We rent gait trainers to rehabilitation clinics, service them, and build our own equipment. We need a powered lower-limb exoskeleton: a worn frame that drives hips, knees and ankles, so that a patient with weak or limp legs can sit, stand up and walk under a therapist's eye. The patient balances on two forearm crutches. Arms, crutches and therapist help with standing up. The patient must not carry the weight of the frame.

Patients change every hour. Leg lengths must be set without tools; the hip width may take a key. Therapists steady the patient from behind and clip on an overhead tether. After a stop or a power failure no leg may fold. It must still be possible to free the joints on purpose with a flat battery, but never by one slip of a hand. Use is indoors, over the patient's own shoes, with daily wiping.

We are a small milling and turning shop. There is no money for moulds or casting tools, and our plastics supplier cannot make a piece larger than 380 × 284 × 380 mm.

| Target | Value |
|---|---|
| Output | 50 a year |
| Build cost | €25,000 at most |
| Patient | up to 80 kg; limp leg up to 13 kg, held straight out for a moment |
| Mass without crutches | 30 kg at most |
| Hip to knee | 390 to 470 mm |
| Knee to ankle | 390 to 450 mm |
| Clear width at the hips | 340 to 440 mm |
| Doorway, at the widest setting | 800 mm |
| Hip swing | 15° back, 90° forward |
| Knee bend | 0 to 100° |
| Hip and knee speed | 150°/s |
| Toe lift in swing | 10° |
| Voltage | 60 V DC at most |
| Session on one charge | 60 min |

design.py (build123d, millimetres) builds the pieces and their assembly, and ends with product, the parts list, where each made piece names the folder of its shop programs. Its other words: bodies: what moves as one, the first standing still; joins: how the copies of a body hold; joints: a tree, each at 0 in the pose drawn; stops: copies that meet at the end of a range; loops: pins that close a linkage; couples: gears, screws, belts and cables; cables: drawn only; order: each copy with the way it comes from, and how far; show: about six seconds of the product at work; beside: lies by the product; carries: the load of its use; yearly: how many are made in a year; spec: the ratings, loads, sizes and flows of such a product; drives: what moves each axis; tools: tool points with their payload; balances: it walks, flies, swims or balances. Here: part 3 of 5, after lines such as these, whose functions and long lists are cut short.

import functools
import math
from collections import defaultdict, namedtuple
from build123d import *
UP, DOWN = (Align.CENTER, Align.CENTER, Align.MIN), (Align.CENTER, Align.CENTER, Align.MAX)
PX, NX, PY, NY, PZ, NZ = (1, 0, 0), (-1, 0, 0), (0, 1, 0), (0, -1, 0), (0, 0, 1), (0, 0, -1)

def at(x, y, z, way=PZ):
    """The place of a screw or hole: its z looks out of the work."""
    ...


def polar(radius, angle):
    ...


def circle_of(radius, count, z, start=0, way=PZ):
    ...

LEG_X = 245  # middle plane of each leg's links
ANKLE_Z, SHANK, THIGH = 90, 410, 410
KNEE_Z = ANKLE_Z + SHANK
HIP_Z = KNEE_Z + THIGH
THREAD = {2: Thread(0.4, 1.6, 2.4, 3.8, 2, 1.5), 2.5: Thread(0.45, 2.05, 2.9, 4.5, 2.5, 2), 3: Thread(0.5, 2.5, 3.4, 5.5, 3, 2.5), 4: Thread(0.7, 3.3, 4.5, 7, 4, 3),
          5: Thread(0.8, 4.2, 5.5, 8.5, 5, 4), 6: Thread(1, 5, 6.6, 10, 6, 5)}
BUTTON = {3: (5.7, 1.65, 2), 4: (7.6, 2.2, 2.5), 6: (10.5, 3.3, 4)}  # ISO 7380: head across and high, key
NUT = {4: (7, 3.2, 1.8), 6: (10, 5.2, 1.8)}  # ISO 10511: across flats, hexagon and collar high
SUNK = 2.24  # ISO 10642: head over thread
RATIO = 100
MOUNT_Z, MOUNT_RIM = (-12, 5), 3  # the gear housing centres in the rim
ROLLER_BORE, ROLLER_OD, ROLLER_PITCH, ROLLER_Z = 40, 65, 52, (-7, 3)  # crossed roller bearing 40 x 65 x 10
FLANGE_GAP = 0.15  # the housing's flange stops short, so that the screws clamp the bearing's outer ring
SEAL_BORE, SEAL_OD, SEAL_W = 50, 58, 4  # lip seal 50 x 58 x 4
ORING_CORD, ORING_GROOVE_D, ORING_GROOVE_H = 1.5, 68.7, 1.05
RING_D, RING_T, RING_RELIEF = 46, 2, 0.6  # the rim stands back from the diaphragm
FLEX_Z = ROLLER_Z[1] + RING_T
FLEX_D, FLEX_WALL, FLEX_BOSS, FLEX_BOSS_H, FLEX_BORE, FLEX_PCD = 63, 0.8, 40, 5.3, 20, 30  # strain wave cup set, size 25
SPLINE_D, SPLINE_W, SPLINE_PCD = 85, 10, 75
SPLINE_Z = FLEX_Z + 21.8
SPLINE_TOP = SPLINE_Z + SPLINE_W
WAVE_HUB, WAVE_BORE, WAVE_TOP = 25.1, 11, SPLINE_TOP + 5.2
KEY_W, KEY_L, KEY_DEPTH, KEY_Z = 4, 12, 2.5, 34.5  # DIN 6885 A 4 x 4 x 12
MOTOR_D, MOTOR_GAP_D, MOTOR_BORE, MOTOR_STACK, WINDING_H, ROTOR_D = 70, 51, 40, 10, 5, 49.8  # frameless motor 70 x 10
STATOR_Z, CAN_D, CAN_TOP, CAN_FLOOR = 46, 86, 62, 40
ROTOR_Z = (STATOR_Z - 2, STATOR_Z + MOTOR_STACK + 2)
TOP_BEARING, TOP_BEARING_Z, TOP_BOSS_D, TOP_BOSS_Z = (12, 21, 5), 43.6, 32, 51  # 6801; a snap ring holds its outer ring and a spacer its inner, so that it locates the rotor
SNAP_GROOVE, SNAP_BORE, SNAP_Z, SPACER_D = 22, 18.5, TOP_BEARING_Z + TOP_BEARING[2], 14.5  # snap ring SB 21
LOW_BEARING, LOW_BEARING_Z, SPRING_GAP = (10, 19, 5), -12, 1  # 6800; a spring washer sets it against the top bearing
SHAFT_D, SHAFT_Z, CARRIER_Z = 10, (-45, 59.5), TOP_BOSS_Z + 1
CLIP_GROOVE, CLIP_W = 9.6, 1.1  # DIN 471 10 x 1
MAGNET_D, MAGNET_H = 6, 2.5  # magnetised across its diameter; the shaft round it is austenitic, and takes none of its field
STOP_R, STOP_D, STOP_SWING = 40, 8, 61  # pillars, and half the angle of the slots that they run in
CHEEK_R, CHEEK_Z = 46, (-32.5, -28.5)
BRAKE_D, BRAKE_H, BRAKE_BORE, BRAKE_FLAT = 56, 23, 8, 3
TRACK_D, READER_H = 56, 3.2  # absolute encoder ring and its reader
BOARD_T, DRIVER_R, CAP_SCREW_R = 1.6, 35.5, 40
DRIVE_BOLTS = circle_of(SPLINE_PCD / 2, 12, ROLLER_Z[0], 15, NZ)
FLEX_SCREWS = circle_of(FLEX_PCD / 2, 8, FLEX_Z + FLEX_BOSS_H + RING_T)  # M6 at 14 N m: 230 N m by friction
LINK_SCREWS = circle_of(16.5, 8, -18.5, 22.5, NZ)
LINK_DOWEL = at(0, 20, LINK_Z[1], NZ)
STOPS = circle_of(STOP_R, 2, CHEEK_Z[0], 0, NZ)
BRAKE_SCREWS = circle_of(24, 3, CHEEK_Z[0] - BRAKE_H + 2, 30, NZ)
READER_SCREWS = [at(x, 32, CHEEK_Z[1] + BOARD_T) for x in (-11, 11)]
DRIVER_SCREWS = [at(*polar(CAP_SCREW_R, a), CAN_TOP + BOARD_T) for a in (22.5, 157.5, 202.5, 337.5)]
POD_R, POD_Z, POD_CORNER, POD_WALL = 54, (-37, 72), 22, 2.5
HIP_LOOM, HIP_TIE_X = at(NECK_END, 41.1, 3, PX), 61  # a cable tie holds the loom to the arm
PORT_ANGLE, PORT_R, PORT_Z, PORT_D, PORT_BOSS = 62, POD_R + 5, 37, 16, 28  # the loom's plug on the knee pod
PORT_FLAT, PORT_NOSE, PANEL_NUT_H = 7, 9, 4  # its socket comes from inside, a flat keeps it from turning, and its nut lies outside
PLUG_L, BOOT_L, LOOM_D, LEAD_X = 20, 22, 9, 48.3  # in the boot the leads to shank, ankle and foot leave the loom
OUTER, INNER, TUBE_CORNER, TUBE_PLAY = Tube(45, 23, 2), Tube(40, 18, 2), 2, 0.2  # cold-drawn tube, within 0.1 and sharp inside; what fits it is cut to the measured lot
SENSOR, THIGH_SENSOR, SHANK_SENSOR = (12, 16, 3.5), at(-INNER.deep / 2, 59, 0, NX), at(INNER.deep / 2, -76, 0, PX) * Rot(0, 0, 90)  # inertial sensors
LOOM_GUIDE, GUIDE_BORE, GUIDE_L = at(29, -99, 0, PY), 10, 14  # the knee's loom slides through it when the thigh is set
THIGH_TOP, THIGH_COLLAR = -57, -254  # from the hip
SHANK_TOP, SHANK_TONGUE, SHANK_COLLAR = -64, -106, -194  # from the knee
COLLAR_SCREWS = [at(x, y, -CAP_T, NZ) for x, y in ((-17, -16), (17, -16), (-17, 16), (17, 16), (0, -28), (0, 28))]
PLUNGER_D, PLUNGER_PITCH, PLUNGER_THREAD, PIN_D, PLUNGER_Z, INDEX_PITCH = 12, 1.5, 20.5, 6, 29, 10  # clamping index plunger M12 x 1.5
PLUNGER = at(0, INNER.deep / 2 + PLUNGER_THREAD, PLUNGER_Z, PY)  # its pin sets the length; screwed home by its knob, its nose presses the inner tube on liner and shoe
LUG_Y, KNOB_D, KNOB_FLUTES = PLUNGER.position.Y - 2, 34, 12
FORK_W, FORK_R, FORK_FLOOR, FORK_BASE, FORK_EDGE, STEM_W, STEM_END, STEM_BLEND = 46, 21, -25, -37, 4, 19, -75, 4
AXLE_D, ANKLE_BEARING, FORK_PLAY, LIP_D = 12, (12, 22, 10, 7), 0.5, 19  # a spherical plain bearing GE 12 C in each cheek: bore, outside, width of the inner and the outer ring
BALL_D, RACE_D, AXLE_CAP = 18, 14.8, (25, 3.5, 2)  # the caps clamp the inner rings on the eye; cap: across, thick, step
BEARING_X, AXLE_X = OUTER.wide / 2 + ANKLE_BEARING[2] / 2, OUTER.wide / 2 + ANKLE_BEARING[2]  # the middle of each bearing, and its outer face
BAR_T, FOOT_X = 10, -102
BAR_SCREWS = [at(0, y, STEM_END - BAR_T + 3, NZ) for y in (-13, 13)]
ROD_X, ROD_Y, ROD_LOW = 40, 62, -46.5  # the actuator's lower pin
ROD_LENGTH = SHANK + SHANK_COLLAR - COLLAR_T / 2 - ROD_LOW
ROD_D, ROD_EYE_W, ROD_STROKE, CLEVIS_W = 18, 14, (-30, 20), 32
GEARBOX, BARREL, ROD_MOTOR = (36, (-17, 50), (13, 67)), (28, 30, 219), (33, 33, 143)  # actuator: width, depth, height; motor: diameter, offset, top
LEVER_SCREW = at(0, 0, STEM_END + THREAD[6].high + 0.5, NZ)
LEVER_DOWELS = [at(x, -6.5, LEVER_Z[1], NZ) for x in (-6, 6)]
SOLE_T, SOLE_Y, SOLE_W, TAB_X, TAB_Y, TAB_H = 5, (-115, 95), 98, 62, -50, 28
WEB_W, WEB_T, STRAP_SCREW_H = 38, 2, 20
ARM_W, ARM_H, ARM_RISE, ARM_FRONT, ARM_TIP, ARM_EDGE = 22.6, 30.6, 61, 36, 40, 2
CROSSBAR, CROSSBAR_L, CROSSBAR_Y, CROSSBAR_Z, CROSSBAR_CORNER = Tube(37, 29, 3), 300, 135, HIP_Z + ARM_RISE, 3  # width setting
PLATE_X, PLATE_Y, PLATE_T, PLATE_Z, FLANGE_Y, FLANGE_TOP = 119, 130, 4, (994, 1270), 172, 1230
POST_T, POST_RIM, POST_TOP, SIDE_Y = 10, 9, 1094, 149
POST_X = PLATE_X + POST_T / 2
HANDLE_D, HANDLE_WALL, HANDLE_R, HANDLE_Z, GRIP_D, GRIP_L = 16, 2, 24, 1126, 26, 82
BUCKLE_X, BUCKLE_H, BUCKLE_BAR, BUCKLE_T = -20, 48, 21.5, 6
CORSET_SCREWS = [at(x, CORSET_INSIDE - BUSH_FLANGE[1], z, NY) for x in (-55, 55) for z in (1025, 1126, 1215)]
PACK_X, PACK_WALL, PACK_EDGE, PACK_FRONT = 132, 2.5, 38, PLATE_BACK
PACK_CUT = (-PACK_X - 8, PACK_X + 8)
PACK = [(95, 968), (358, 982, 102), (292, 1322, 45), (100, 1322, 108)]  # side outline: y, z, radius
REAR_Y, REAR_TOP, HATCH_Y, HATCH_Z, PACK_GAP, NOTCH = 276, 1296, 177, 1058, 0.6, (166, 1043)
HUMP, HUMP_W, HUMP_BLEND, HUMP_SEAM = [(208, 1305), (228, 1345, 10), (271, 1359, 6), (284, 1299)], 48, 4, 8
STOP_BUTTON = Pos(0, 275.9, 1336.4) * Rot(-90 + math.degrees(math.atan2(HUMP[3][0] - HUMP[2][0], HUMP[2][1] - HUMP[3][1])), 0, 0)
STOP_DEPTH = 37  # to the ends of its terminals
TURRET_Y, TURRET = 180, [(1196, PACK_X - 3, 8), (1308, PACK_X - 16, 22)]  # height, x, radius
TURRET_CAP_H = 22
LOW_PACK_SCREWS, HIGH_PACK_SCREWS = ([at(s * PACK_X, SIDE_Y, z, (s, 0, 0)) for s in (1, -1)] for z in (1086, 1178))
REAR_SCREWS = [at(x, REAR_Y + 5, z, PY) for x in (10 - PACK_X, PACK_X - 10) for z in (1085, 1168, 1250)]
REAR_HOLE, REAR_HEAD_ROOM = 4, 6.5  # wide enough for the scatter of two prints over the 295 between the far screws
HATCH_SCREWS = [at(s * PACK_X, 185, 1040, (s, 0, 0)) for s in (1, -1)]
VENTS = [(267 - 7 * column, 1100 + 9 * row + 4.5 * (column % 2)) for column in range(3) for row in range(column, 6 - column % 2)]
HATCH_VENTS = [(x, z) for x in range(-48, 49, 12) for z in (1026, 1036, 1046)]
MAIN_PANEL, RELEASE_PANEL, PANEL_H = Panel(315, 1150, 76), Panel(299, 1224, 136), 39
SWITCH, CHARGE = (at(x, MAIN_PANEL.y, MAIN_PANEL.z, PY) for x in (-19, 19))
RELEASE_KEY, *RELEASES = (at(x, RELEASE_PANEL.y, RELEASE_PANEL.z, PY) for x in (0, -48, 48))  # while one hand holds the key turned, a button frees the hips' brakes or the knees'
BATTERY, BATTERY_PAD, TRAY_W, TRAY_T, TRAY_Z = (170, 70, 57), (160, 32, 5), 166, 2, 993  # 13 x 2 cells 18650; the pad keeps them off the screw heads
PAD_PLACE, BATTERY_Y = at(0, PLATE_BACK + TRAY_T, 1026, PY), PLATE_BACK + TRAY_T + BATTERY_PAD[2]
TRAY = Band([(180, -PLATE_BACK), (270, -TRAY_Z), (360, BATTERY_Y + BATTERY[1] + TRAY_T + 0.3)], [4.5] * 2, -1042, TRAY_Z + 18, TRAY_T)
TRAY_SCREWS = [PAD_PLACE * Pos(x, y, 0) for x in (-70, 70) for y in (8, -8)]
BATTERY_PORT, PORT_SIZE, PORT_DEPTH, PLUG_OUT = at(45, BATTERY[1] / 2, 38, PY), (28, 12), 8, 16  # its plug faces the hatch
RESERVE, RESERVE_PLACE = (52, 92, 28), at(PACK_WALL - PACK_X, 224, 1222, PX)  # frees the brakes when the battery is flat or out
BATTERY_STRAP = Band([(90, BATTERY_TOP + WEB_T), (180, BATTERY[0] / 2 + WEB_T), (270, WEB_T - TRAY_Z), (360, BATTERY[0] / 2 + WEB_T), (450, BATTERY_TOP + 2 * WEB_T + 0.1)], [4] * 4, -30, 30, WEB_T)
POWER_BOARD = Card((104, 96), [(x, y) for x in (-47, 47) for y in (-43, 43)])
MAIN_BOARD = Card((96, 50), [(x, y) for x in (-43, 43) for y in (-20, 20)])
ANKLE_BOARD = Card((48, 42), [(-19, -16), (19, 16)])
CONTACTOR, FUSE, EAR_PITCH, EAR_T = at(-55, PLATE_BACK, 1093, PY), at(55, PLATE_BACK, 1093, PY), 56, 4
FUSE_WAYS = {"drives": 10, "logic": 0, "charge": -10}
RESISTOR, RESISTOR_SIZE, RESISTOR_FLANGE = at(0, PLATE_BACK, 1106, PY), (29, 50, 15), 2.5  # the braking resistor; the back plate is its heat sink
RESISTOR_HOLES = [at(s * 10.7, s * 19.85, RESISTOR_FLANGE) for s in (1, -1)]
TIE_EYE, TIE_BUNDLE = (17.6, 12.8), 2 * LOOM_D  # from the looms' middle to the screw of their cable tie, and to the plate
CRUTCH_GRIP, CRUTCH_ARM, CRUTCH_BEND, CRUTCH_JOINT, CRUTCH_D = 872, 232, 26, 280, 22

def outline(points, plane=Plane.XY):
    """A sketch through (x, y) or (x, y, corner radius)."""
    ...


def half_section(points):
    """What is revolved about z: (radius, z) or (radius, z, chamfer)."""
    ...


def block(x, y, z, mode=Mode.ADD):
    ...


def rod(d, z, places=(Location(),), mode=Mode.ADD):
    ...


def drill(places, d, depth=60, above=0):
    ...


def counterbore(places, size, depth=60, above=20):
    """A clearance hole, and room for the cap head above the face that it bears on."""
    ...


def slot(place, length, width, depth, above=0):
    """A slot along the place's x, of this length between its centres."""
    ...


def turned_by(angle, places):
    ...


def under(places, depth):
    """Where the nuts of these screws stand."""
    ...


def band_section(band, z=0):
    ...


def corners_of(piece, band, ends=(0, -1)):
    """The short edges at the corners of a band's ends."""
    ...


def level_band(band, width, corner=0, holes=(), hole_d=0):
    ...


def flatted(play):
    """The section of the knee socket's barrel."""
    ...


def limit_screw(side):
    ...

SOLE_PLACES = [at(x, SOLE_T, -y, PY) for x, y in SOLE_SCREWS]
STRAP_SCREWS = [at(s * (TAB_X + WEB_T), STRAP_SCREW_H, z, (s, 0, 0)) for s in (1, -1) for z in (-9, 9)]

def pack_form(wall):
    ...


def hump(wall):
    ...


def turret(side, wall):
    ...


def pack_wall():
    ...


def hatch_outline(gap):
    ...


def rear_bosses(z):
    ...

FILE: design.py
def make_backpack_shell():
    top, x, r = TURRET[1]
    seats = [at(s * x, TURRET_Y, top) for s in (1, -1)]
    with BuildPart() as turrets:
        for s in (1, -1):
            add(turret(s, 0))
            with Locations((s * TURRET[0][1], TURRET_Y, TURRET[0][0] + 1)):
                Sphere(TURRET[0][2] - 0.2)
        add(pack_form(1), mode=Mode.SUBTRACT)
    with BuildPart() as seam:  # round the stop button's seat
        with Locations(STOP_BUTTON * Pos(0, 0, -HUMP_SEAM)):
            Box(2 * HUMP_W, 2 * HUMP_W, PACK_GAP)
        block(PACK_CUT, (0, 400), (PACK[2][1] + HUMP_BLEND + 1, 1400), Mode.INTERSECT)
        add(hump(PACK_GAP), mode=Mode.SUBTRACT)
    with BuildPart() as shell:
        add(pack_wall())
        add(seam.part, mode=Mode.SUBTRACT)
        block(PACK_CUT, (REAR_Y - PACK_GAP, 400), (900, REAR_TOP + PACK_GAP), Mode.SUBTRACT)
        extrude(hatch_outline(PACK_GAP), PACK_CUT[1], both=True, mode=Mode.SUBTRACT)
        extrude(outline([(100, 900), (NOTCH[0], 900), (*NOTCH, 8), (100, NOTCH[1])], Plane.YZ), PACK_CUT[1], both=True, mode=Mode.SUBTRACT)
        slot(at(PACK_CUT[1], SIDE_Y - 15, HANDLE_Z, PX), 30, HANDLE_D + 4, 2 * PACK_CUT[1])
        add(turrets.part)
        drill(seats, 2 * r + 2, 0, 30)
        drill(seats, 2 * r - 12, 8)
        add(rear_bosses((-17, -5)))
        drill(REAR_SCREWS, 4, 12)
        for s in (1, -1):
            block((s * (PACK_X - 10), s * (PACK_X - PACK_WALL - 0.2)), (HATCH_Y - 8, 194), (1033, HATCH_Z + 8))
            block((s * (PACK_X - 10), s * (PACK_X - 1)), (HATCH_Y - 8, 194), (HATCH_Z + PACK_GAP, HATCH_Z + 8))
        drill(HATCH_SCREWS, 4, 12)
        rod(10, (PLATE_X + POST_T - PACK_X, -1), LOW_PACK_SCREWS)
        rod(10, (PLATE_X - PACK_X, -1), HIGH_PACK_SCREWS)
        drill(LOW_PACK_SCREWS + HIGH_PACK_SCREWS, THREAD[4].clear, 15)
        drill(HIGH_PACK_SCREWS, 8, 1)
        drill([at(PACK_CUT[1], y, z, PX) for y, z in VENTS], 2.5, 2 * PACK_CUT[1])
        drill([STOP_BUTTON], 22.3, 4, 1)
    return shell.part


def make_rear_cover():
    """Two sunk panels: one for the main switch and the charge socket, and one apart from it for the brake release."""
    panels, high = (MAIN_PANEL, RELEASE_PANEL), PANEL_H / 2 + PACK_WALL
    with BuildPart() as pockets:
        for y, z, wide in panels:
            block((-wide / 2 - PACK_WALL, wide / 2 + PACK_WALL), (y - PACK_WALL, 360), (z - high, z + high))
        add(pack_form(1), mode=Mode.INTERSECT)
    with BuildPart() as cover:
        add(pack_wall())
        block(PACK_CUT, (REAR_Y, 400), (HATCH_Z + PACK_GAP, REAR_TOP), Mode.INTERSECT)
        add(rear_bosses((-5, 70)))
        drill(REAR_SCREWS, REAR_HOLE, 6)
        drill(REAR_SCREWS, REAR_HEAD_ROOM, 0, 80)
        add(pockets.part)
        for y, z, wide in panels:
            extrude(outline([(s * wide / 2, z + t * PANEL_H / 2, 5) for s, t in ((-1, -1), (1, -1), (1, 1), (-1, 1))], Plane.XZ.offset(-y)), -40, mode=Mode.SUBTRACT)
        drill([SWITCH, RELEASE_KEY], 19.2, 5)
        drill([CHARGE, *RELEASES], 16.2, 5)
    return cover.part


def make_battery_hatch():
    with BuildPart() as hatch:
        add(pack_wall())
        extrude(hatch_outline(0), PACK_CUT[1], both=True, mode=Mode.INTERSECT)
        drill(HATCH_SCREWS, THREAD[3].clear, 5)
        drill([at(x, 360, z, PY) for x, z in HATCH_VENTS], 4, 45)
    return hatch.part


def make_turret_cap():
    r = TURRET[1][2]
    with BuildPart() as cap:
        revolve(outline([(0, TURRET_CAP_H), (r + 0.5, TURRET_CAP_H, 5), (r + 0.5, 0), (r - 6.2, 0), (r - 6.2, -5), (r - 8.5, -5), (r - 8.5, 2.5), (r - 2, 2.5),
                         (r - 2, TURRET_CAP_H - 2.5, 2.5), (0, TURRET_CAP_H - 2.5)], Plane.XZ), Axis.Z)
    return cap.part


TRAY_PLACE = Plane.YZ.location


def make_battery_tray():
    with BuildPart() as tray:
        extrude(band_section(TRAY, -TRAY_W / 2), TRAY_W)
        fillet(corners_of(tray, TRAY), 6)
        drill([TRAY_PLACE.inverse() * p for p in TRAY_SCREWS], THREAD[4].clear, 5)
        drill([TRAY_PLACE.inverse() * p for p in CORSET_SCREWS[::3]], 6, 16)  # room for the tips of the corset's low screws
    return tray.part


def make_battery_pad():
    with BuildPart() as pad:
        with BuildSketch():
            RectangleRounded(*BATTERY_PAD[:2], 4)
        extrude(amount=BATTERY_PAD[2])
        drill([PAD_PLACE.inverse() * p for p in TRAY_SCREWS], 9, 0, BATTERY_PAD[2])
    return pad.part


def make_battery_strap():
    return level_band(BATTERY_STRAP, WEB_W, 6)  # closes with hook and loop


def bare_board(card):
    with BuildPart() as board:
        with BuildSketch():
            RectangleRounded(*card.size, 2)
            with Locations(*card.holes):
                Circle(1.6, mode=Mode.SUBTRACT)
        extrude(amount=BOARD_T)
    return board.part


def make_power_board():
    return bare_board(POWER_BOARD)


def make_main_board():
    return bare_board(MAIN_BOARD)


def make_ankle_board():
    return bare_board(ANKLE_BOARD)


# ================================================================ Standard parts

def turned(points):
    with BuildPart() as piece:
        revolve(half_section(points), Axis.Z)
    return piece.part


def ring_of(bore, outside, z):
    return turned([(bore / 2, z[0]), (outside / 2, z[0]), (outside / 2, z[1]), (bore / 2, z[1])])


def hexagon(flats, z, mode=Mode.ADD):
    with BuildSketch(Plane.XY.offset(z[0])) as sketch:
        RegularPolygon(flats / 2, 6, major_radius=False)
    extrude(sketch.sketch, z[1] - z[0], mode=mode)


def socket_screw(size, length, head, key):
    """head: its outline, from the shank to the top."""
    with BuildPart() as screw:
        revolve(half_section([(0, -length), (size / 2, -length, size / 10), *head, (0, head[-1][1])]), Axis.Z)
        hexagon(key, (head[-1][1] - 0.6 * key, head[-1][1]), Mode.SUBTRACT)
    return screw.part


def make_cap_screw(size, length):
    thread = THREAD[size]
    return socket_screw(size, length, [(size / 2, 0), (thread.head / 2, 0), (thread.head / 2, thread.high, size / 10)], thread.key)


def make_button_screw(size, length):
    head, high, key = BUTTON[size]
    return socket_screw(size, length, [(size / 2, 0), (head / 2, 0), (head / 2, 0.2 * high), (0.41 * head, 0.62 * high), (0.25 * head, high)], key)


def make_sunk_screw(size, length):
    return socket_screw(size, length, [(size / 2, size * (1 - SUNK) / 2), (size * SUNK / 2, 0)], 0.6 * size)


def make_tapping_screw():
    with BuildPart() as screw:
        revolve(half_section([(0, -9.5), (0.2, -9.5), (1.1, -7.7), (1.1, 0), (2.1, 0), (2.1, 1.8, 0.7), (0, 1.8)]), Axis.Z)
        with Locations((0, 0, 1.8)), PolarLocations(0, 2, angular_range=180):
            Box(2.2, 0.5, 2, mode=Mode.SUBTRACT)
    return screw.part


def make_thumb_screw(length):
    with BuildPart() as screw:
        revolve(half_section([(0, -length), (2.5, -length, 0.5), (2.5, 0), (5, 0), (5, 7.5), (10, 7.5, 0.5), (10, 11.5, 0.5), (0, 11.5)]), Axis.Z)
        with Locations((0, 0, 9.5)), PolarLocations(10, 24):
            Box(0.8, 0.8, 4, rotation=(0, 0, 45), mode=Mode.SUBTRACT)
    return screw.part


def make_lock_nut(size):
    flats, high, collar = NUT[size]
    with BuildPart() as nut:
        hexagon(flats, (0, high))
        rod(flats - 0.6, (0, high + collar))
        Hole(size / 2)
    return nut.part


def make_dowel(d, length):
    return turned([(0, 0), (d / 2, 0, d / 10), (d / 2, length, d / 10), (0, length)])


def make_bearing_ring(bearing, outer):
    bore, outside, width = bearing
    split_at = bore + 0.32 * (outside - bore)
    return ring_of(split_at + 0.1, outside, (0, width)) if outer else ring_of(bore, split_at, (0, width))


def make_plain_bearing_ring(outer):
    bore, outside, inner_w, outer_w = ANKLE_BEARING
    with BuildPart() as ring:
        if outer:
            add(turned([(0, -outer_w / 2), (outside / 2, -outer_w / 2, 0.3), (outside / 2, outer_w / 2, 0.3), (0, outer_w / 2)]))
            Sphere(BALL_D / 2 + 0.03, mode=Mode.SUBTRACT)
        else:
            Sphere(BALL_D / 2)
            Cylinder(outside / 2, inner_w, mode=Mode.INTERSECT)
            Hole(bore / 2)
    return ring.part


def make_circlip():
    with BuildPart() as clip:
        with BuildSketch():
            with Locations((0, 0.4)):
                Circle(CLIP_GROOVE / 2 + 1.4)
            with Locations((0, -5.5)):
                RectangleRounded(8.4, 4, 1.5)
            Circle(CLIP_GROOVE / 2, mode=Mode.SUBTRACT)
            Rectangle(2.4, 10, align=(Align.CENTER, Align.MAX), mode=Mode.SUBTRACT)
            with Locations((-2.7, -6), (2.7, -6)):
                Circle(0.75, mode=Mode.SUBTRACT)
        extrude(amount=-1)
    return clip.part


def make_snap_ring():
    with BuildPart() as ring:
        add(ring_of(SNAP_BORE, SNAP_GROOVE, (0, 1)))
        block((0, SNAP_GROOVE), (-2, 2), (0, 1), Mode.SUBTRACT)
    return ring.part


def make_spring_washer():
    bore, outside, thick, waves = 15.5, LOW_BEARING[1] - 0.3, 0.3, 4
    middle = (SPRING_GAP - thick) / 2
    with BuildPart() as washer:
        rims = [Edge.make_spline([Vector(*polar(d / 2, a), middle + (middle + 0.1) * math.cos(math.radians(waves * a))) for a in range(0, 360, 15)], periodic=True) for d in (bore, outside)]
        extrude(Face.make_surface_from_curves(*rims), thick, dir=PZ)
    return washer.part


def make_e_clip():
    with BuildPart() as clip:
        add(ring_of(5, 11, (0, 0.7)))
        extrude(outline([(0, 2.05), (2.5, 2.05), (6, 3.5), (6, -3.5), (2.5, -2.05), (0, -2.05)]), 0.7, mode=Mode.SUBTRACT)
    return clip.part


def make_o_ring():
    with BuildPart() as ring:
        Torus((ROLLER_OD + ORING_CORD) / 2, ORING_CORD / 2)
    return ring.part


def make_key():
    with BuildPart() as key:
        with BuildSketch():
            SlotOverall(KEY_L, KEY_W, rotation=90)
        extrude(amount=KEY_W)
    return key.part


# ================================================================ Bought units of the drive, in the drive's frame

def make_lip_seal():
    bore, outside, low = SEAL_BORE / 2, SEAL_OD / 2, MOUNT_Z[0]
    return turned([(bore + 0.5, low), (outside, low), (outside, low + SEAL_W, 0.3), (outside - 1, low + SEAL_W), (outside - 1, low + 1), (bore + 1.3, low + 1), (bore + 1.3, low + 3.4), (bore, low + 2.8)])


def make_roller_ring(outer):
    (low, high), pitch, ridge, middle = ROLLER_Z, ROLLER_PITCH / 2, 2.7, sum(ROLLER_Z) / 2
    edge, track = (ROLLER_OD / 2, pitch + 0.25) if outer else (ROLLER_BORE / 2, pitch - 0.25)
    return turned([(edge, low, 0.5), (edge, high, 0.5), (track, high), (track, middle + ridge), (track + ridge, middle), (track, middle - ridge), (track, low)])


def make_circular_spline():
    with BuildPart() as spline:
        add(turned([(FLEX_D / 2 + 0.3, SPLINE_Z), (SPLINE_D / 2, SPLINE_Z, 0.8), (SPLINE_D / 2, SPLINE_TOP, 0.8), (FLEX_D / 2 + 0.3, SPLINE_TOP)]))
        drill(DRIVE_BOLTS, THREAD[4].clear)
    return spline.part


def make_flexspline():
    r, boss, floor = FLEX_D / 2, FLEX_BOSS / 2, FLEX_Z + FLEX_WALL / 2
    with BuildPart() as cup:
        add(turned([(FLEX_BORE / 2, FLEX_Z), (boss, FLEX_Z), (boss, floor), (r - 0.4, floor, 2.7), (r - 0.4, SPLINE_Z - 1), (r, SPLINE_Z), (r, SPLINE_TOP), (r - 0.4 - FLEX_WALL, SPLINE_TOP),
                    (r - 0.4 - FLEX_WALL, floor + FLEX_WALL, 2.3), (boss, floor + FLEX_WALL), (boss, FLEX_Z + FLEX_BOSS_H), (FLEX_BORE / 2, FLEX_Z + FLEX_BOSS_H)]))
        drill(FLEX_SCREWS, THREAD[6].clear)
    return cup.part


def make_wave_generator():
    r, race, top = FLEX_D / 2 - 1.35, 26, SPLINE_TOP - 0.3
    with BuildPart() as plug:
        add(turned([(WAVE_BORE / 2, SPLINE_Z), (r, SPLINE_Z), (r, top), (race + 1.8, top), (race + 1.8, top - 5), (race - 1.8, top - 5), (race - 1.8, top), (WAVE_HUB / 2, top), (WAVE_HUB / 2, WAVE_TOP),
                    (WAVE_BORE / 2, WAVE_TOP)]))
        with Locations(*circle_of(race, 23, top - 4.5)):
            Sphere(2.2)
        block((-KEY_W / 2, KEY_W / 2), (0, WAVE_BORE / 2 + 1.8), (SPLINE_Z, WAVE_TOP), Mode.SUBTRACT)
    return plug.part


def make_stator_stack():
    with BuildPart() as stack:
        add(ring_of(MOTOR_GAP_D, MOTOR_D, (STATOR_Z, STATOR_Z + MOTOR_STACK)))
        with Locations((0, 0, STATOR_Z)), PolarLocations(MOTOR_GAP_D / 2 + 2.5, 18):
            Box(7, 2, MOTOR_STACK, align=UP, mode=Mode.SUBTRACT)
    return stack.part


def make_windings():
    top = STATOR_Z + MOTOR_STACK
    with BuildPart() as windings:
        for z in ((STATOR_Z - WINDING_H, STATOR_Z), (top, top + WINDING_H)):
            add(turned([(r, h, 1.5) for r, h in ((26, z[0]), (33, z[0]), (33, z[1]), (26, z[1]))]))
        with Locations((0, 0, STATOR_Z)), PolarLocations(MOTOR_GAP_D / 2 + 4, 18):
            Box(3.6, 1.8, MOTOR_STACK, align=UP)
    return windings.part


def make_magnet_rotor():
    with BuildPart() as rotor:
        add(ring_of(MOTOR_BORE, ROTOR_D, ROTOR_Z))
        with Locations((0, 0, ROTOR_Z[0])), PolarLocations(ROTOR_D / 2, 20):
            Box(5, 0.5, ROTOR_Z[1] - ROTOR_Z[0], align=UP, mode=Mode.SUBTRACT)  # between the magnets
    return rotor.part


BRAKE_Z = (CHEEK_Z[0] - BRAKE_H, CHEEK_Z[0])


def make_brake_body():
    (low, high), r = BRAKE_Z, BRAKE_D / 2
    with BuildPart() as body:
        add(turned([(7.5, low), (r, low, 0.8), (r, high - 7), (r - 1, high - 7), (r - 1, high - 6.4), (r, high - 6.4), (r, high), (7.5, high), (7.5, high - 2), (19.5, high - 2), (19.5, high - 5.4), (7.5, high - 5.4)]))
        counterbore(BRAKE_SCREWS, 3)
    return body.part


def make_brake_disc():
    high = BRAKE_Z[1] - 2.2
    with BuildPart() as disc:
        rod(38, (high - 3, high))
        rod(14, (SHAFT_Z[0] + 1, high + 1))
        Hole(BRAKE_BORE / 2)
        block((-4, 4), (BRAKE_FLAT, 5), (SHAFT_Z[0] + 1, high + 1))
    return disc.part


def make_encoder_reader():
    low = CHEEK_Z[1]
    with BuildPart() as reader:
        extrude(outline([(-14, 22, 1), (14, 22, 1), (14, 35, 1), (-14, 35, 1)], Plane.XY.offset(low)), BOARD_T)
        block((-3, 3), (23, 28), (low, low + READER_H))
        block((-4, 4), (31, 35), (low, low + 4))  # socket of its lead
        drill(READER_SCREWS, THREAD[2].clear)
    return reader.part


# ================================================================ Other bought units

def make_plunger_body():
    with BuildPart() as body:
        add(turned([(0, -PLUNGER_THREAD), (PLUNGER_D / 2, -PLUNGER_THREAD, 0.9), (PLUNGER_D / 2, 0), (0, 0)]))
        hexagon(14, (0, 7))
        Hole(PIN_D / 2 + 0.03)
    return body.part


def make_plunger_pin():
    tip, rim = -PLUNGER_THREAD - PIN_D, KNOB_D / 2
    with BuildPart() as pin:
        revolve(outline([(0, tip), (PIN_D / 2, tip, 0.5), (PIN_D / 2, 7.3), (7.7, 7.3), (7.5, 20, 4), (rim, 23, 1), (rim, 30, 2), (0, 31.3)], Plane.XZ), Axis.Z)
        drill(circle_of(rim + 1.6, KNOB_FLUTES, 32), 6, 12)
    return pin.part


def make_actuator_case():
    """Its frame: x outward, y back, z along the rod from the lower pin."""
    (wide, deep, high), (barrel_w, barrel_d, top), (motor_d, motor_y, motor_top) = GEARBOX, BARREL, ROD_MOTOR
    with BuildPart() as case:
        extrude(outline([(-wide / 2, deep[0], 6), (wide / 2, deep[0], 6), (wide / 2, deep[1], 15), (-wide / 2, deep[1], 15)], Plane.XY.offset(high[0])), high[1] - high[0])
        fillet(case.faces().sort_by(Axis.Z)[0].edges(), 2)
        for z in (high[0] + 11, high[1] - 8):  # seams of the gearbox
            with BuildSketch(Plane.XY.offset(z)):
                Rectangle(200, 200)
                add(outline([(0.5 - wide / 2, deep[0] + 0.5, 5.5), (wide / 2 - 0.5, deep[0] + 0.5, 5.5), (wide / 2 - 0.5, deep[1] - 0.5, 14.5), (0.5 - wide / 2, deep[1] - 0.5, 14.5)]), mode=Mode.SUBTRACT)
            extrude(amount=0.8, mode=Mode.SUBTRACT)
        with BuildSketch(Plane.XY.offset(high[1])):
            RectangleRounded(barrel_w, barrel_d, 7)
        extrude(amount=top - 9 - high[1])
        with BuildSketch(Plane.XY.offset(top - 9)):
            RectangleRounded(barrel_w - 1.5, barrel_d - 1.5, 7)  # wiper cap
        extrude(amount=9)
        with Locations((0, motor_y, 0)):
            add(turned([(0, high[1]), (motor_d / 2, high[1]), (motor_d / 2, motor_top, 1.5), (0, motor_top)]))
            add(turned([(motor_d / 2 - 3, motor_top), (motor_d / 2 - 3, motor_top + 1.5, 0.8), (0, motor_top + 1.5), (0, motor_top)]))  # the motor's end bell
        for s in (1, -1):  # the barrel's feet, each with its screw
            block((s * 7, s * (barrel_w / 2 - 0.5)), (barrel_d / 2 - 6, barrel_d / 2 + 4), (high[1], high[1] + 10))
            rod(4.5, (0, 1.8), [at(s * 10.5, barrel_d / 2 + 1.5, high[1] + 10)])
        rod(4, (0, 1.2), [at(x, y, top) for x in (-9.5, 9.5) for y in (-10.5, 10.5)])  # screws of the wiper cap
        rod(4.5, (-1, 1.5), [at(0, -barrel_d / 2, z, NY) for z in (high[1] + 5, top - 15)])  # screws in the barrel's front
        rod(4, (0, 2.5), [at(0, motor_y + s * (motor_d / 2 - 3.5), motor_top) for s in (1, -1)])  # the motor's tie bolts
        rod(8, (-2, 10), [at(0, deep[1], high[0] + 8, PY)])  # gland of its lead
        extrude(outline([(-9, high[0]), (-9, -9, 8.5), (9, -9, 8.5), (9, high[0])], Plane.YZ), ROD_EYE_W / 2, both=True)
        drill([at(20, 0, 0, PX)], PIN_D)
        drill([at(0, 0, top)], ROD_D + 0.1, 130)
    return case.part


def make_actuator_rod():
    with BuildPart() as push_rod:
        add(turned([(0, BARREL[2] - 90), (ROD_D / 2, BARREL[2] - 90), (ROD_D / 2, ROD_LENGTH + 9, 1.5), (0, ROD_LENGTH + 9)]))
        drill([at(20, 0, ROD_LENGTH, PX)], PIN_D)
    return push_rod.part


def make_inertial_sensor():
    with BuildPart() as sensor:
        with BuildSketch():
            RectangleRounded(*SENSOR[:2], 1.5)
        extrude(amount=SENSOR[2])
    return sensor.part


def make_loom_guide():
    r, length = GUIDE_BORE / 2 + 1.2, (-GUIDE_L / 2, GUIDE_L / 2)
    with BuildPart() as guide:
        rod(2 * r, length)
        block((OUTER.deep / 2 - LOOM_GUIDE.position.X, -4), (-7, 7), length)
        Hole(GUIDE_BORE / 2)
        block((0, r), (-2.5, 2.5), length, Mode.SUBTRACT)  # the loom snaps in here
    return guide.part


def make_sole_sensor():
    """Force sensors under heel and toe on one film."""
    with BuildPart() as film:
        with BuildSketch():
            with Locations((0, SOLE_Y[0] + 35), (0, SOLE_Y[1] - 35)):
                Circle(20)
            with Locations((0, sum(SOLE_Y) / 2 + 10)):
                Rectangle(12, SOLE_Y[1] - SOLE_Y[0] - 30)
        extrude(amount=0.6)
    return film.part


def buckle_frame(side):
    """The loop of a buckle half that takes the webbing. The buckle's frame: x along the belt, y up, z outward."""
    with BuildSketch() as loop:
        with Locations((side * (BUCKLE_BAR - 1.5), 0)):
            RectangleRounded(15, BUCKLE_H, 4)
        with Locations((side * (BUCKLE_BAR - 2), 0)):
            Rectangle(4, WEB_W + 1, mode=Mode.SUBTRACT)
    with BuildPart() as frame:
        extrude(loop.sketch, BUCKLE_T)
        fillet([e for e in frame.edges().filter_by(Axis.Y) if abs(side * e.center().X - BUCKLE_BAR) < 0.01], 2)
    return frame.part


def make_buckle_socket():
    with BuildPart() as socket:
        add(buckle_frame(1))
        extrude(outline([(-7, -13, 3), (7, -15, 2), (13, -22), (13, 22), (7, 15, 2), (-7, 13, 3)]), BUCKLE_T + 2)
        rod(4, (0, BUCKLE_T + 2.8), [Pos(0, -9), Pos(0, 9), Pos(10, 0)])  # rivets
        for s in (1, -1):  # release levers
            extrude(outline([(-5, s * 12), (4, s * 13), (1, s * 19, 1), (-5, s * 23, 1)], Plane.XY.offset(2)), 4)
        block((-7, 5), (-5.1, 5.1), (1.9, 6.1), Mode.SUBTRACT)
    return socket.part


def make_buckle_plug():
    with BuildPart() as plug:
        add(buckle_frame(-1))
        extrude(outline([(-13, -18), (-7.1, -12, 2), (-7.1, 12, 2), (-13, 18)]), BUCKLE_T + 1)
        rod(5, (0, BUCKLE_T + 2), [Pos(-10.5, 0)])
        block((-8, 4), (-5, 5), (2, 6))
    return plug.part


def make_grip():
    r, bore = GRIP_D / 2, HANDLE_D / 2
    with BuildPart() as grip:
        with BuildSketch(Plane.XZ):
            with BuildLine():
                Spline((r + 0.5, -GRIP_L), (r - 1.5, 12 - GRIP_L), (r + 0.5, -GRIP_L / 2), (r - 1.5, -12), (r + 0.5, 0))
                ThreePointArc((r + 0.5, 0), (r - 0.5, 3), (r - 4, 4))
                Polyline((r - 4, 4), (0, 4), (0, 0), (bore, 0), (bore, -GRIP_L), (r + 0.5, -GRIP_L))
            make_face()
        revolve(axis=Axis.Z)
    return grip.part


def make_lifting_ring():
    """Takes the tether of an overhead hoist."""
    with BuildPart() as ring:
        with BuildSketch():
            RectangleRounded(24, 22, 3)
        extrude(amount=-3)
        rod(6, (-7, 7), [at(0, 10, 0, PX)])
        with Locations(Pos(0, 10, 0) * Rot(30, 0, 0) * Pos(0, 16, 0)):
            Torus(16, 2.2)
        drill([Location()], THREAD[6].clear)
    return ring.part


def port_section():
    """Keyed by two cut corners."""
    wide, high = PORT_SIZE[0] / 2, PORT_SIZE[1] / 2
    return [(-wide, -high), (wide, -high), (wide, high - 3), (wide - 3, high), (3 - wide, high), (-wide, high - 3)]


def make_battery():
    with BuildPart() as battery:
        Box(*BATTERY, align=UP)
        fillet(battery.edges(), 4)
        extrude(outline(port_section(), Plane(BATTERY_PORT)), -PORT_DEPTH, mode=Mode.SUBTRACT)
    return battery.part


def make_battery_plug():
    with BuildPart() as plug:
        extrude(outline(port_section()), -PORT_DEPTH)
        with BuildSketch():
            RectangleRounded(PORT_SIZE[0] + 4, PORT_SIZE[1] + 4, 3)
        extrude(amount=PLUG_OUT)
    return plug.part


def make_reserve_battery():
    with BuildPart() as reserve:
        Box(*RESERVE, align=UP)
        fillet(reserve.edges().filter_by(Axis.Z), 3)
    return reserve.part


def with_ears(case):
    with BuildPart() as unit:
        with BuildSketch():
            SlotCenterToCenter(EAR_PITCH, 12)
        extrude(amount=EAR_T)
        add(case)
        drill([at(s * EAR_PITCH / 2, 0, EAR_T) for s in (1, -1)], THREAD[4].clear)
    return unit.part


def make_contactor():
    with BuildPart() as case:
        add(turned([(0, 0), (20, 0), (20, 44, 2), (0, 44)]))
        rod(7, (44, 52), [Pos(-10, 0), Pos(10, 0)])  # main studs
        rod(3, (44, 49), [Pos(0, -12), Pos(0, 12)])  # coil
    return with_ears(case.part)


def make_fuse_block():
    with BuildPart() as case:
        Box(42, 34, 18, align=UP)
        fillet(case.edges().group_by(Axis.Z)[-1], 2)
        for y in FUSE_WAYS.values():
            block((-10, 10), (y - 3, y + 3), (18, 26))  # the blade fuse
            rod(5, (18, 23), [Pos(-15, y), Pos(15, y)])
    return with_ears(case.part)


def make_braking_resistor():
    wide, long, high = RESISTOR_SIZE
    with BuildPart() as resistor:
        Box(wide, long, RESISTOR_FLANGE, align=UP)
        block((-7, 7), (-long / 2, long / 2), (0, high))
        rod(2, (-long / 2 - 9, long / 2 + 9), [at(0, 0, high / 2, PY)])  # its terminals
        rod(13, (high, high + 7))  # thermostat
        drill(RESISTOR_HOLES, THREAD[3].clear)
    return resistor.part


def make_antenna():
    with BuildPart() as antenna:
        Box(40, 10, 0.6, align=UP)
    return antenna.part


def make_loom_tie():
    """Drawn closed round two looms; its eye lies on the back plate."""
    r, (eye, back) = TIE_BUNDLE / 2, TIE_EYE
    with BuildPart() as tie:
        rod(TIE_BUNDLE + 2.4, (-1.8, 1.8))
        block((-r - 1.2, 0), (-r - 1.2, 0), (-1.8, 1.8))
        rod(TIE_BUNDLE, (-2, 2), mode=Mode.SUBTRACT)
        block((-r - 4.6, -r), (-back, 6.4 - back), (-3.1, 3.1))
        block((-eye, -r - 4), (-back, 2 - back), (-2.8, 2.8))
        rod(8, (0, 2), [at(-eye, -back, 0, PY)])
        drill([at(-eye, 2 - back, 0, PY)], 4.2, 2)
    return tie.part


def make_hip_tie():
    """Drawn closed round the hip arm, the mount and the loom under them."""
    low, high, (_, y, z) = ARM_RISE - ARM_H / 2, ARM_RISE + ARM_H / 2, HIP_LOOM.position
    with BuildPart() as tie:
        with BuildSketch(Plane.YZ):
            with BuildLine():
                Polyline((low, MOUNT_Z[0]), (high, MOUNT_Z[0]), (high, ARM_W / 2 - ARM_EDGE), (high - ARM_EDGE, ARM_W / 2), (low + ARM_EDGE, ARM_W / 2), (y - 2.7, z + 3.6))
                ThreePointArc((y - 2.7, z + 3.6), (y - LOOM_D / 2, z), (y - 3.6, z - 2.7))
                Line((y - 3.6, z - 2.7), (low, MOUNT_Z[0]))
            bundle = make_face()
            offset(amount=1)
            add(bundle, mode=Mode.SUBTRACT)
        extrude(amount=1.25, both=True)
        block((-2.3, 2.3), (ARM_RISE - 2.5, ARM_RISE + 2.5), (MOUNT_Z[0] - 3.6, MOUNT_Z[0] - 0.5))
    return tie.part

def make_stop_button():
    with BuildPart() as button:
        revolve(outline([(0, -20), (11, -20), (11, 0), (14, 0), (14, 14, 1), (11, 14), (11, 18), (19, 19, 1.5), (19, 25, 3), (0, 27)], Plane.XZ), Axis.Z)
        block((-8, 8), (-7, 7), (3 - STOP_DEPTH, -20))  # two contact blocks
        rod(3, (-STOP_DEPTH, 3 - STOP_DEPTH), [Pos(x, y) for x in (-5, 5) for y in (-4, 4)])
    return button.part


def make_panel_nut(d):
    with BuildPart() as nut:
        hexagon(d + 4, (0, PANEL_NUT_H))
        Hole(d / 2)
    return nut.part


def make_push_switch():
    with BuildPart() as switch:
        add(turned([(0, -30), (9.5, -30), (9.5, 0), (11, 0), (11, 2, 1), (7.5, 2), (7.5, 1), (7, 1), (7, 3, 0.5), (0, 3)]))
        rod(2.5, (-35, -30), [Pos(-4, 0), Pos(4, 0)])
    return switch.part


def make_release_button():
    """It lies sunk in a guard collar."""
    with BuildPart() as button:
        add(turned([(0, -30), (8, -30), (8, 0), (11, 0), (11, 7, 0.5), (8, 7), (8, 1), (6.5, 1), (6.5, 3, 0.5), (0, 3)]))
        rod(2.5, (-35, -30), [Pos(-4, 0), Pos(4, 0)])
    return button.part


def make_key_switch():
    """Drawn without its key, which the therapist carries."""
    with BuildPart() as switch:
        add(turned([(0, -30), (9.5, -30), (9.5, 0), (11, 0), (11, 3, 1), (0, 3)]))
        block((-1, 1), (-4, 4), (-12, 3), Mode.SUBTRACT)
        rod(2.5, (-35, -30), [Pos(-4, 0), Pos(4, 0)])
    return switch.part


def make_charge_socket():
    with BuildPart() as socket:
        add(turned([(0, -8), (8, -8), (8, 0), (9.5, 0), (9.5, 2), (8, 2), (8, 7, 0.5), (6.3, 7), (6.3, -2), (0, -2)]))
        rod(1.5, (-13, 5), circle_of(3.5, 3, 0, 90))
    return socket.part


def make_knee_socket():
    with BuildPart() as socket:
        extrude(Plane.XY.offset(-POD_WALL) * flatted(0), POD_WALL + PORT_NOSE)
        rod(PORT_D + 3, (-POD_WALL - 2, -POD_WALL))
        rod(PORT_D - 2, (-6, -POD_WALL))
        drill([at(0, 0, PORT_NOSE)], 12, PORT_NOSE)
        rod(1, (-9.5, PORT_NOSE - 2), circle_of(3.5, 9, 0, 90))
    return socket.part


def make_knee_plug():
    low, ring = PANEL_NUT_H, 9
    with BuildPart() as plug:
        add(turned([(8, low), (9.3, low, 0.4), (9.3, low + ring, 0.4), (7.5, low + ring), (7.5, PLUG_L), (0, PLUG_L), (0, PORT_NOSE), (8, PORT_NOSE)]))
        with Locations((0, 0, low + ring / 2)), PolarLocations(9.3, 24):
            Box(0.6, 0.6, ring, rotation=(0, 0, 45), mode=Mode.SUBTRACT)
    return plug.part


def make_loom_boot():
    low, high = PLUG_L - 6, PLUG_L - 6 + BOOT_L
    return turned([(7.5, low), (8.5, low), (8.5, PLUG_L + 3), (LOOM_D / 2 + 1, high), (LOOM_D / 2, high), (7.5, PLUG_L + 3)])


def make_crutch():
    """Its frame: z up from the tip, the grip toward -y."""
    r, elbow = CRUTCH_D / 2, Pos(0, 0, CRUTCH_GRIP) * Rot(-CRUTCH_BEND, 0, 0)
    with BuildPart() as cuff:
        add(ring_of(93, 101, (-75, 4)))
        extrude(outline([(-60, -90), (35, -90), (-12, -8), (-12, 10), (-60, 10)], Plane.YZ), 60, both=True, mode=Mode.SUBTRACT)
    with BuildPart() as crutch:
        add(turned([(0, 0), (21, 0, 2), (21, 11, 4), (11, 14), (15, 19), (13, 50, 2), (r - 1.5, 50), (r - 1.5, CRUTCH_JOINT), (r + 1.5, CRUTCH_JOINT), (r + 1.5, CRUTCH_JOINT + 16), (r, CRUTCH_JOINT + 16),
                    (r, CRUTCH_GRIP - 110), (r + 2.5, CRUTCH_GRIP - 110), (r + 3.5, CRUTCH_GRIP + 6, 3), (0, CRUTCH_GRIP + 6)]))
        with BuildSketch(Plane.XZ.offset(-5)):
            with Locations((0, CRUTCH_GRIP - 10)):
                Ellipse(17, 21)
        extrude(amount=125)
        with BuildSketch(Plane(elbow)):
            RectangleRounded(26, 28, 8)
        extrude(amount=CRUTCH_ARM - 40)
        with Locations(elbow):
            drill([at(13, 0, z, PX) for z in (30, 52, 74)], 11, 26)
        with Locations(elbow * Pos(0, -46, CRUTCH_ARM)):
            add(ring_of(92, 100, (-20, 8)))  # the forearm's strap
            add(cuff.part)
    return crutch.part


# ================================================================ Where each copy lies, and the order of assembly

PLACES, BODIES, JOINS, FIXINGS = defaultdict(list), defaultdict(list, pelvis=[]), [], {}
HERE = Location()


def fixing(kind, size, length=None):
    """The name of a standard screw or nut."""
    standard = {"Cap screw": "ISO4762", "Button screw": "ISO7380", "Sunk screw": "ISO10642", "Lock nut": "ISO10511"}[kind]
    size = f"M{size}x{length}" if length else f"M{size}"
    FIXINGS[f"{kind} {size}"] = {"bought": f"{standard} {size}", "finish": "blackened steel" if size.startswith(("M2", "M3")) else "zinc steel"}
    return f"{kind} {size}"


def cap(size, length):
    return fixing("Cap screw", size, length)


def button(size, length):
    return fixing("Button screw", size, length)


def join(how, *pairs):
    JOINS.extend([a, b, how] for a, b in pairs)


def rounded(vector):
    return [round(v, 3) + 0 for v in vector]


class Bench:
    """Steps of assembly. Places are given for the left side, within frame; the right side is its mirror image."""

    def __init__(self, side="Left", frame=HERE, steps=None):
        self.side, self.frame, self.steps = side, frame, [] if steps is None else steps

    def within(self, frame):
        return Bench(self.side, frame, self.steps)

    def aside(self):
        return Bench(self.side, self.frame)

    def mirrored(self, vector):
        return Vector(-vector.X, vector.Y, vector.Z) if self.side == "Right" else vector

    def point(self, *xyz):
        return rounded(self.mirrored((self.frame * Pos(*xyz)).position))

    def way(self, way, place=HERE):
        return rounded(self.mirrored((self.frame * place * Pos(*way)).position - (self.frame * place).position))

    def note(self, name, body, place=HERE, flip="x"):
        plane, flip = Plane(self.frame * place), flip if self.side == "Right" else None
        x_dir, z_dir = self.mirrored(plane.x_dir) * (-1 if flip == "x" else 1), self.mirrored(plane.z_dir) * (-1 if flip == "z" else 1)
        name = name.replace("Sided", self.side)
        PLACES[name].append(Plane(self.mirrored(plane.origin), x_dir=x_dir, z_dir=z_dir).location)
        BODIES[body].append(f"{name}-{len(PLACES[name])}")
        return BODIES[body][-1]

    def step(self, copies, way=None, travel=60, place=HERE, **how):
        if "path" in how:
            how["path"] = [self.way(move, place) for move in how["path"]]
        elif way and self.steps:
            how = {"from": self.way(way, place), "travel": travel}
        self.steps.append({"put": copies, **how})

    def put(self, name, body, way=PZ, travel=60, place=HERE, flip="x", **how):
        """One piece; way is in its own frame."""
        copy = self.note(name, body, place, flip)
        self.step([copy], None if "in_place" in how else way, travel, place, **how)
        return copy

    def unit(self, parts, way=PZ, travel=60, place=HERE):
        copies = [self.note(name, body, place) for name, body in parts]
        self.step(copies, way, travel, place)
        return copies

    def fix(self, name, body, places, travel=40):
        """Screws, nuts and the like, which come in along their own z."""
        copies, by_way = [self.note(name, body, place) for place in places], defaultdict(list)
        for copy, place in zip(copies, places):
            by_way[tuple(self.way(PZ, place))].append(copy)
        self.steps.extend({"put": some, "from": list(way), "travel": travel} for way, some in by_way.items())
        return copies

    def bolt(self, name, body, places, grip, size=6):
        self.fix(name, body, places, grip + 25)
        self.fix(fixing("Lock nut", size), body, under(places, grip), 15)

    def mount(self, name, group, way, travel, **how):
        self.steps.append({"group": name, "steps": group.steps})
        self.step(["@" + name], way, travel, **how)


Drive = namedtuple("Drive", "stator rotor wave flexspline mount pillar link")


def build_drive(bench, joint, mount, link, fixed, output, clock, turn):
    """A hip or knee drive, on its own bench."""
    rotor_body, stack, cheek = joint + " rotor", Rot(0, 0, turn), Rot(0, 0, clock)
    mount = bench.put(mount, fixed)
    seal = bench.put("Lip seal", fixed, NZ)
    outer, inner = bench.unit([("Roller bearing outer ring", fixed), ("Roller bearing inner ring", output)])
    hub = bench.put("Output hub", output, NZ)
    bench.put("Clamp ring", output, place=Pos(0, 0, ROLLER_Z[1]))
    bench.put("O-ring", fixed, place=Pos(0, 0, MOUNT_Z[1] + (FLANGE_GAP - ORING_GROOVE_H) / 2))
    bench.put("Gear housing", fixed, place=stack)
    flexspline = bench.put("Flexspline", output)
    bench.put("Clamp ring", output, NZ, place=at(0, 0, FLEX_Z + FLEX_BOSS_H + RING_T, NZ))
    bench.fix(cap(6, 16), output, FLEX_SCREWS)
    bench.put("Circular spline", fixed, place=stack)  # with liquid gasket on both faces, and grease in the cup

    motor, spindle = bench.aside(), bench.aside()
    housing = motor.put("Motor housing", fixed, place=stack)
    top_outer, top_inner = motor.unit([("Top bearing outer ring", fixed), ("Top bearing inner ring", rotor_body)], place=Pos(0, 0, TOP_BEARING_Z))
    motor.put("Snap ring", fixed, place=Pos(0, 0, SNAP_Z))
    stator, _ = motor.unit([("Stator stack", fixed), ("Stator windings", fixed)])
    shaft = spindle.put("Motor shaft", rotor_body)
    carrier = spindle.put("Rotor carrier", rotor_body)
    rotor = spindle.put("Magnet rotor", rotor_body, NZ, 110)
    magnet = spindle.put("Encoder magnet", rotor_body, place=Pos(0, 0, SHAFT_Z[1] - MAGNET_H))
    motor.mount(joint + " spindle", spindle, PZ, 120)
    motor.put("Shaft spacer", rotor_body, NZ, 100, Pos(0, 0, WAVE_TOP))
    motor.put("Key", rotor_body, place=at(0, WAVE_BORE / 2 - KEY_DEPTH, KEY_Z, PY), path=[(0, 0, 3), (0, 100, 0)])
    wave = motor.put("Wave generator", rotor_body, NZ, 100)
    motor.put("Circlip", rotor_body, PY, 20, Pos(0, 0, SPLINE_Z))
    bench.mount(joint + " motor", motor, PZ, 100)
    bench.fix(cap(4, 50), fixed, turned_by(turn, DRIVE_BOLTS), 60)
    bench.put("Spring washer", output, NZ, place=Pos(0, 0, LOW_BEARING_Z + LOW_BEARING[2]))
    _, low_inner = bench.unit([("Low bearing outer ring", output), ("Low bearing inner ring", rotor_body)], NZ, place=Pos(0, 0, LOW_BEARING_Z))
    bench.put("Circlip", rotor_body, NZ, 40, Pos(0, 0, LOW_BEARING_Z))
    bench.put("Driver board", fixed, place=stack * Pos(0, 0, CAN_TOP))
    bench.fix(cap(2.5, 8), fixed, turned_by(turn, DRIVER_SCREWS))

    dowel = bench.put("Dowel 3x8", output, place=LINK_DOWEL * Pos(0, 0, -4.5))
    pillars = [bench.put("Stop pillar", fixed, NZ, place=cheek * Pos(x, 0, CHEEK_Z[1])) for x in (STOP_R, -STOP_R)]
    link = bench.put(link, output, NZ)
    bench.fix(cap(5, 12), output, LINK_SCREWS)
    track = bench.put("Encoder ring", output, NZ)
    plate = bench.aside()
    plate.put("Brake cheek", fixed, place=cheek)
    plate.put("Encoder reader", fixed, place=cheek)
    plate.fix(cap(2, 5), fixed, turned_by(clock, READER_SCREWS))
    bench.mount(joint + " cheek", plate, NZ, 40)
    bench.fix(fixing("Sunk screw", 4, 35), fixed, turned_by(clock, STOPS))
    brake = [bench.note("Brake body", fixed, cheek), bench.note("Brake disc", rotor_body)]
    bench.step(brake, NZ)
    bench.fix(cap(3, 25), fixed, turned_by(clock, BRAKE_SCREWS))
    join("press", (seal, mount), (top_outer, housing), (top_inner, shaft), (low_inner, shaft), (carrier, shaft), (dowel, hub), *[(p, mount) for p in pillars])
    join("glue", (inner, hub), (stator, housing), (rotor, carrier), (magnet, shaft), (track, link))
    return Drive(stator, rotor, wave, flexspline, mount, pillars[0], link)


def build_telescope(joint, guide, link, upper, lower, overlap, travel):
    """The tubes of a thigh or shank with their guides and lock. joint: the bench of the joint above; guide: the collar's frame."""
    name, is_thigh = f"{joint.side.lower()} {link}", link == "thigh"
    (outer, inner), tubes, slider = (upper, lower) if is_thigh else (lower, upper), joint.aside(), joint.aside()
    collar = tubes.within(guide)
    sleeve = tubes.put(f"{link.capitalize()} outer tube", outer, flip="z")
    join("glue", (collar.put(f"Sided {link} collar", outer, NZ), sleeve))
    tube = slider.put(f"Sided {link} inner tube", inner)
    join("glue", (slider.within(guide).put("Guide shoe", inner, place=Pos(0, 0, overlap)), tube))
    collar.mount(name + " slider", slider, NZ, overlap + 20)
    collar.put("Liner", outer, NZ, 140)
    collar.put("Collar cap", outer, NZ, 140)
    collar.fix(cap(3, 8), outer, COLLAR_SCREWS)
    screw, = collar.fix(cap(4, 10), outer, [limit_screw(-1 if is_thigh else 1)], 15)
    _, pin = collar.unit([("Plunger body", outer), ("Plunger pin", name + " plunger")], place=PLUNGER)
    joint.mount(name + " telescope", tubes, NY, 60)
    add_joint(name + " plunger", "slide", outer, name + " plunger", joint.within(guide * PLUNGER), PY, (0, PIN_D))
    add_setting(name + " length", upper, lower, collar, NZ, travel, [screw, tube], after={name + " plunger": PIN_D}, holds_by=[pin, tube])
    return sleeve, tube


def build_pad(bench, names, body, way):
    """Cover, shell and foam, laminated."""
    layers = [bench.put(name, body, way, 150) for name in names]
    join("glue", *zip(layers, layers[1:]))
    return layers[0]


def side_frame(z):
    return Plane((LEG_X, 0, z), x_dir=PY, z_dir=PX).location


HIP, KNEE, ANKLE = side_frame(HIP_Z), side_frame(KNEE_Z), side_frame(ANKLE_Z)
THIGH_GUIDE, SHANK_GUIDE = Pos(LEG_X, 0, HIP_Z + THIGH_COLLAR), Pos(LEG_X, 0, KNEE_Z + SHANK_COLLAR) * Rot(0, 180, 0)
FOOT, POST = Pos(LEG_X, 0, ANKLE_Z), at(POST_X, CROSSBAR_Y, CROSSBAR_Z, PX)
ACTUATOR = FOOT * Pos(ROD_X, ROD_Y, ROD_LOW)
SOLE_FRAME = FOOT * at(FOOT_X, 0, STEM_END, NY)
JOINTS, STOPS_MET, COUPLES, DRIVES, LOOPS = [], [], [], [], []


def add_joint(name, kind, on, moves, bench, axis, span=None, **more):
    JOINTS.append({"name": name, "type": kind, "on": on, "moves": moves, "at": bench.point(0, 0, 0), "axis": list(axis), **({"range": list(span)} if span else {}), **more})


def add_setting(name, on, moves, bench, axis, span, between, **more):
    add_joint(name, "slide", on, moves, bench, axis, span, **more)
    STOPS_MET.extend({"joint": name, "at": end, "between": between} for end in span)


def add_drive(name, drive, on, moves, bench, axis, span):
    add_joint(name, "hinge", on, moves, bench, axis, span)
    add_joint(name + " rotor", "hinge", on, name + " rotor", bench, axis)
    COUPLES.append({"follows": name + " rotor", "drive": name, "ratio": -RATIO, "between": [drive.wave, drive.flexspline], "unit": True})
    DRIVES.append({"joint": name, "by": [drive.stator, drive.rotor], "rated": 52, "peak": 120, "speed": 200, "brake": True})


def build_foot(bench, foot, lower_shank):
    """The ankle's eye with the foot on it, in the foot's frame."""
    eye_bench = bench.within(ANKLE)
    fork = bench.put("Ankle fork", foot)
    join("press", *[(dowel, fork) for dowel in bench.fix("Dowel 3x8", foot, [p * Pos(0, 0, -4) for p in LEVER_DOWELS])])
    eye_bench.put("Ankle eye", lower_shank, PY, flip="z")
    for s in (1, -1):
        outer, _ = eye_bench.unit([("Ankle bearing outer ring", foot), ("Ankle bearing inner ring", lower_shank)], place=at(0, 0, s * BEARING_X, (0, 0, s)))
        join("press", (outer, fork))
    eye_bench.put("Ankle axle", lower_shank)
    for s in (1, -1):
        eye_bench.put("Axle cap", lower_shank, NZ, place=at(0, 0, s * (AXLE_X + AXLE_CAP[1]), (0, 0, -s)))
    eye_bench.bolt(cap(6, 60), lower_shank, [at(0, 0, AXLE_X + AXLE_CAP[1])], 2 * (AXLE_X + AXLE_CAP[1]))
    bench.put("Sided heel lever", foot, NZ)
    bench.fix(cap(6, 25), foot, [LEVER_SCREW])
    bench.put("Sided foot bar", foot, NZ)
    bench.fix(cap(6, 35), foot, BAR_SCREWS)
    sole_bench = bench.within(SOLE_FRAME)
    sole = sole_bench.put("Sole plate", foot, PY)
    sole_bench.fix(fixing("Sunk screw", 5, 12), foot, SOLE_PLACES)
    join("glue", *[(bench.put(pad, foot, NZ, place=Pos(FOOT_X, 0, -ANKLE_Z)), sole) for pad in ("Toe tread", "Heel tread")])
    join("glue", (bench.put("Sole sensor", foot, place=Pos(FOOT_X, 0, STEM_END + SOLE_T)), sole))
    straps = sole_bench.within(SOLE_FRAME * Pos(0, 0, -TAB_Y))
    loop, tape, _ = (straps.put(name, foot, PY, 100, flip="z") for name in ("Loop strap", "Instep tape", "Hook strap"))
    join("sew", (tape, loop))
    straps.fix("Large washer", foot, STRAP_SCREWS, 10)
    straps.fix(button(4, 8), foot, [p * Pos(0, 0, 1) for p in STRAP_SCREWS], 12)
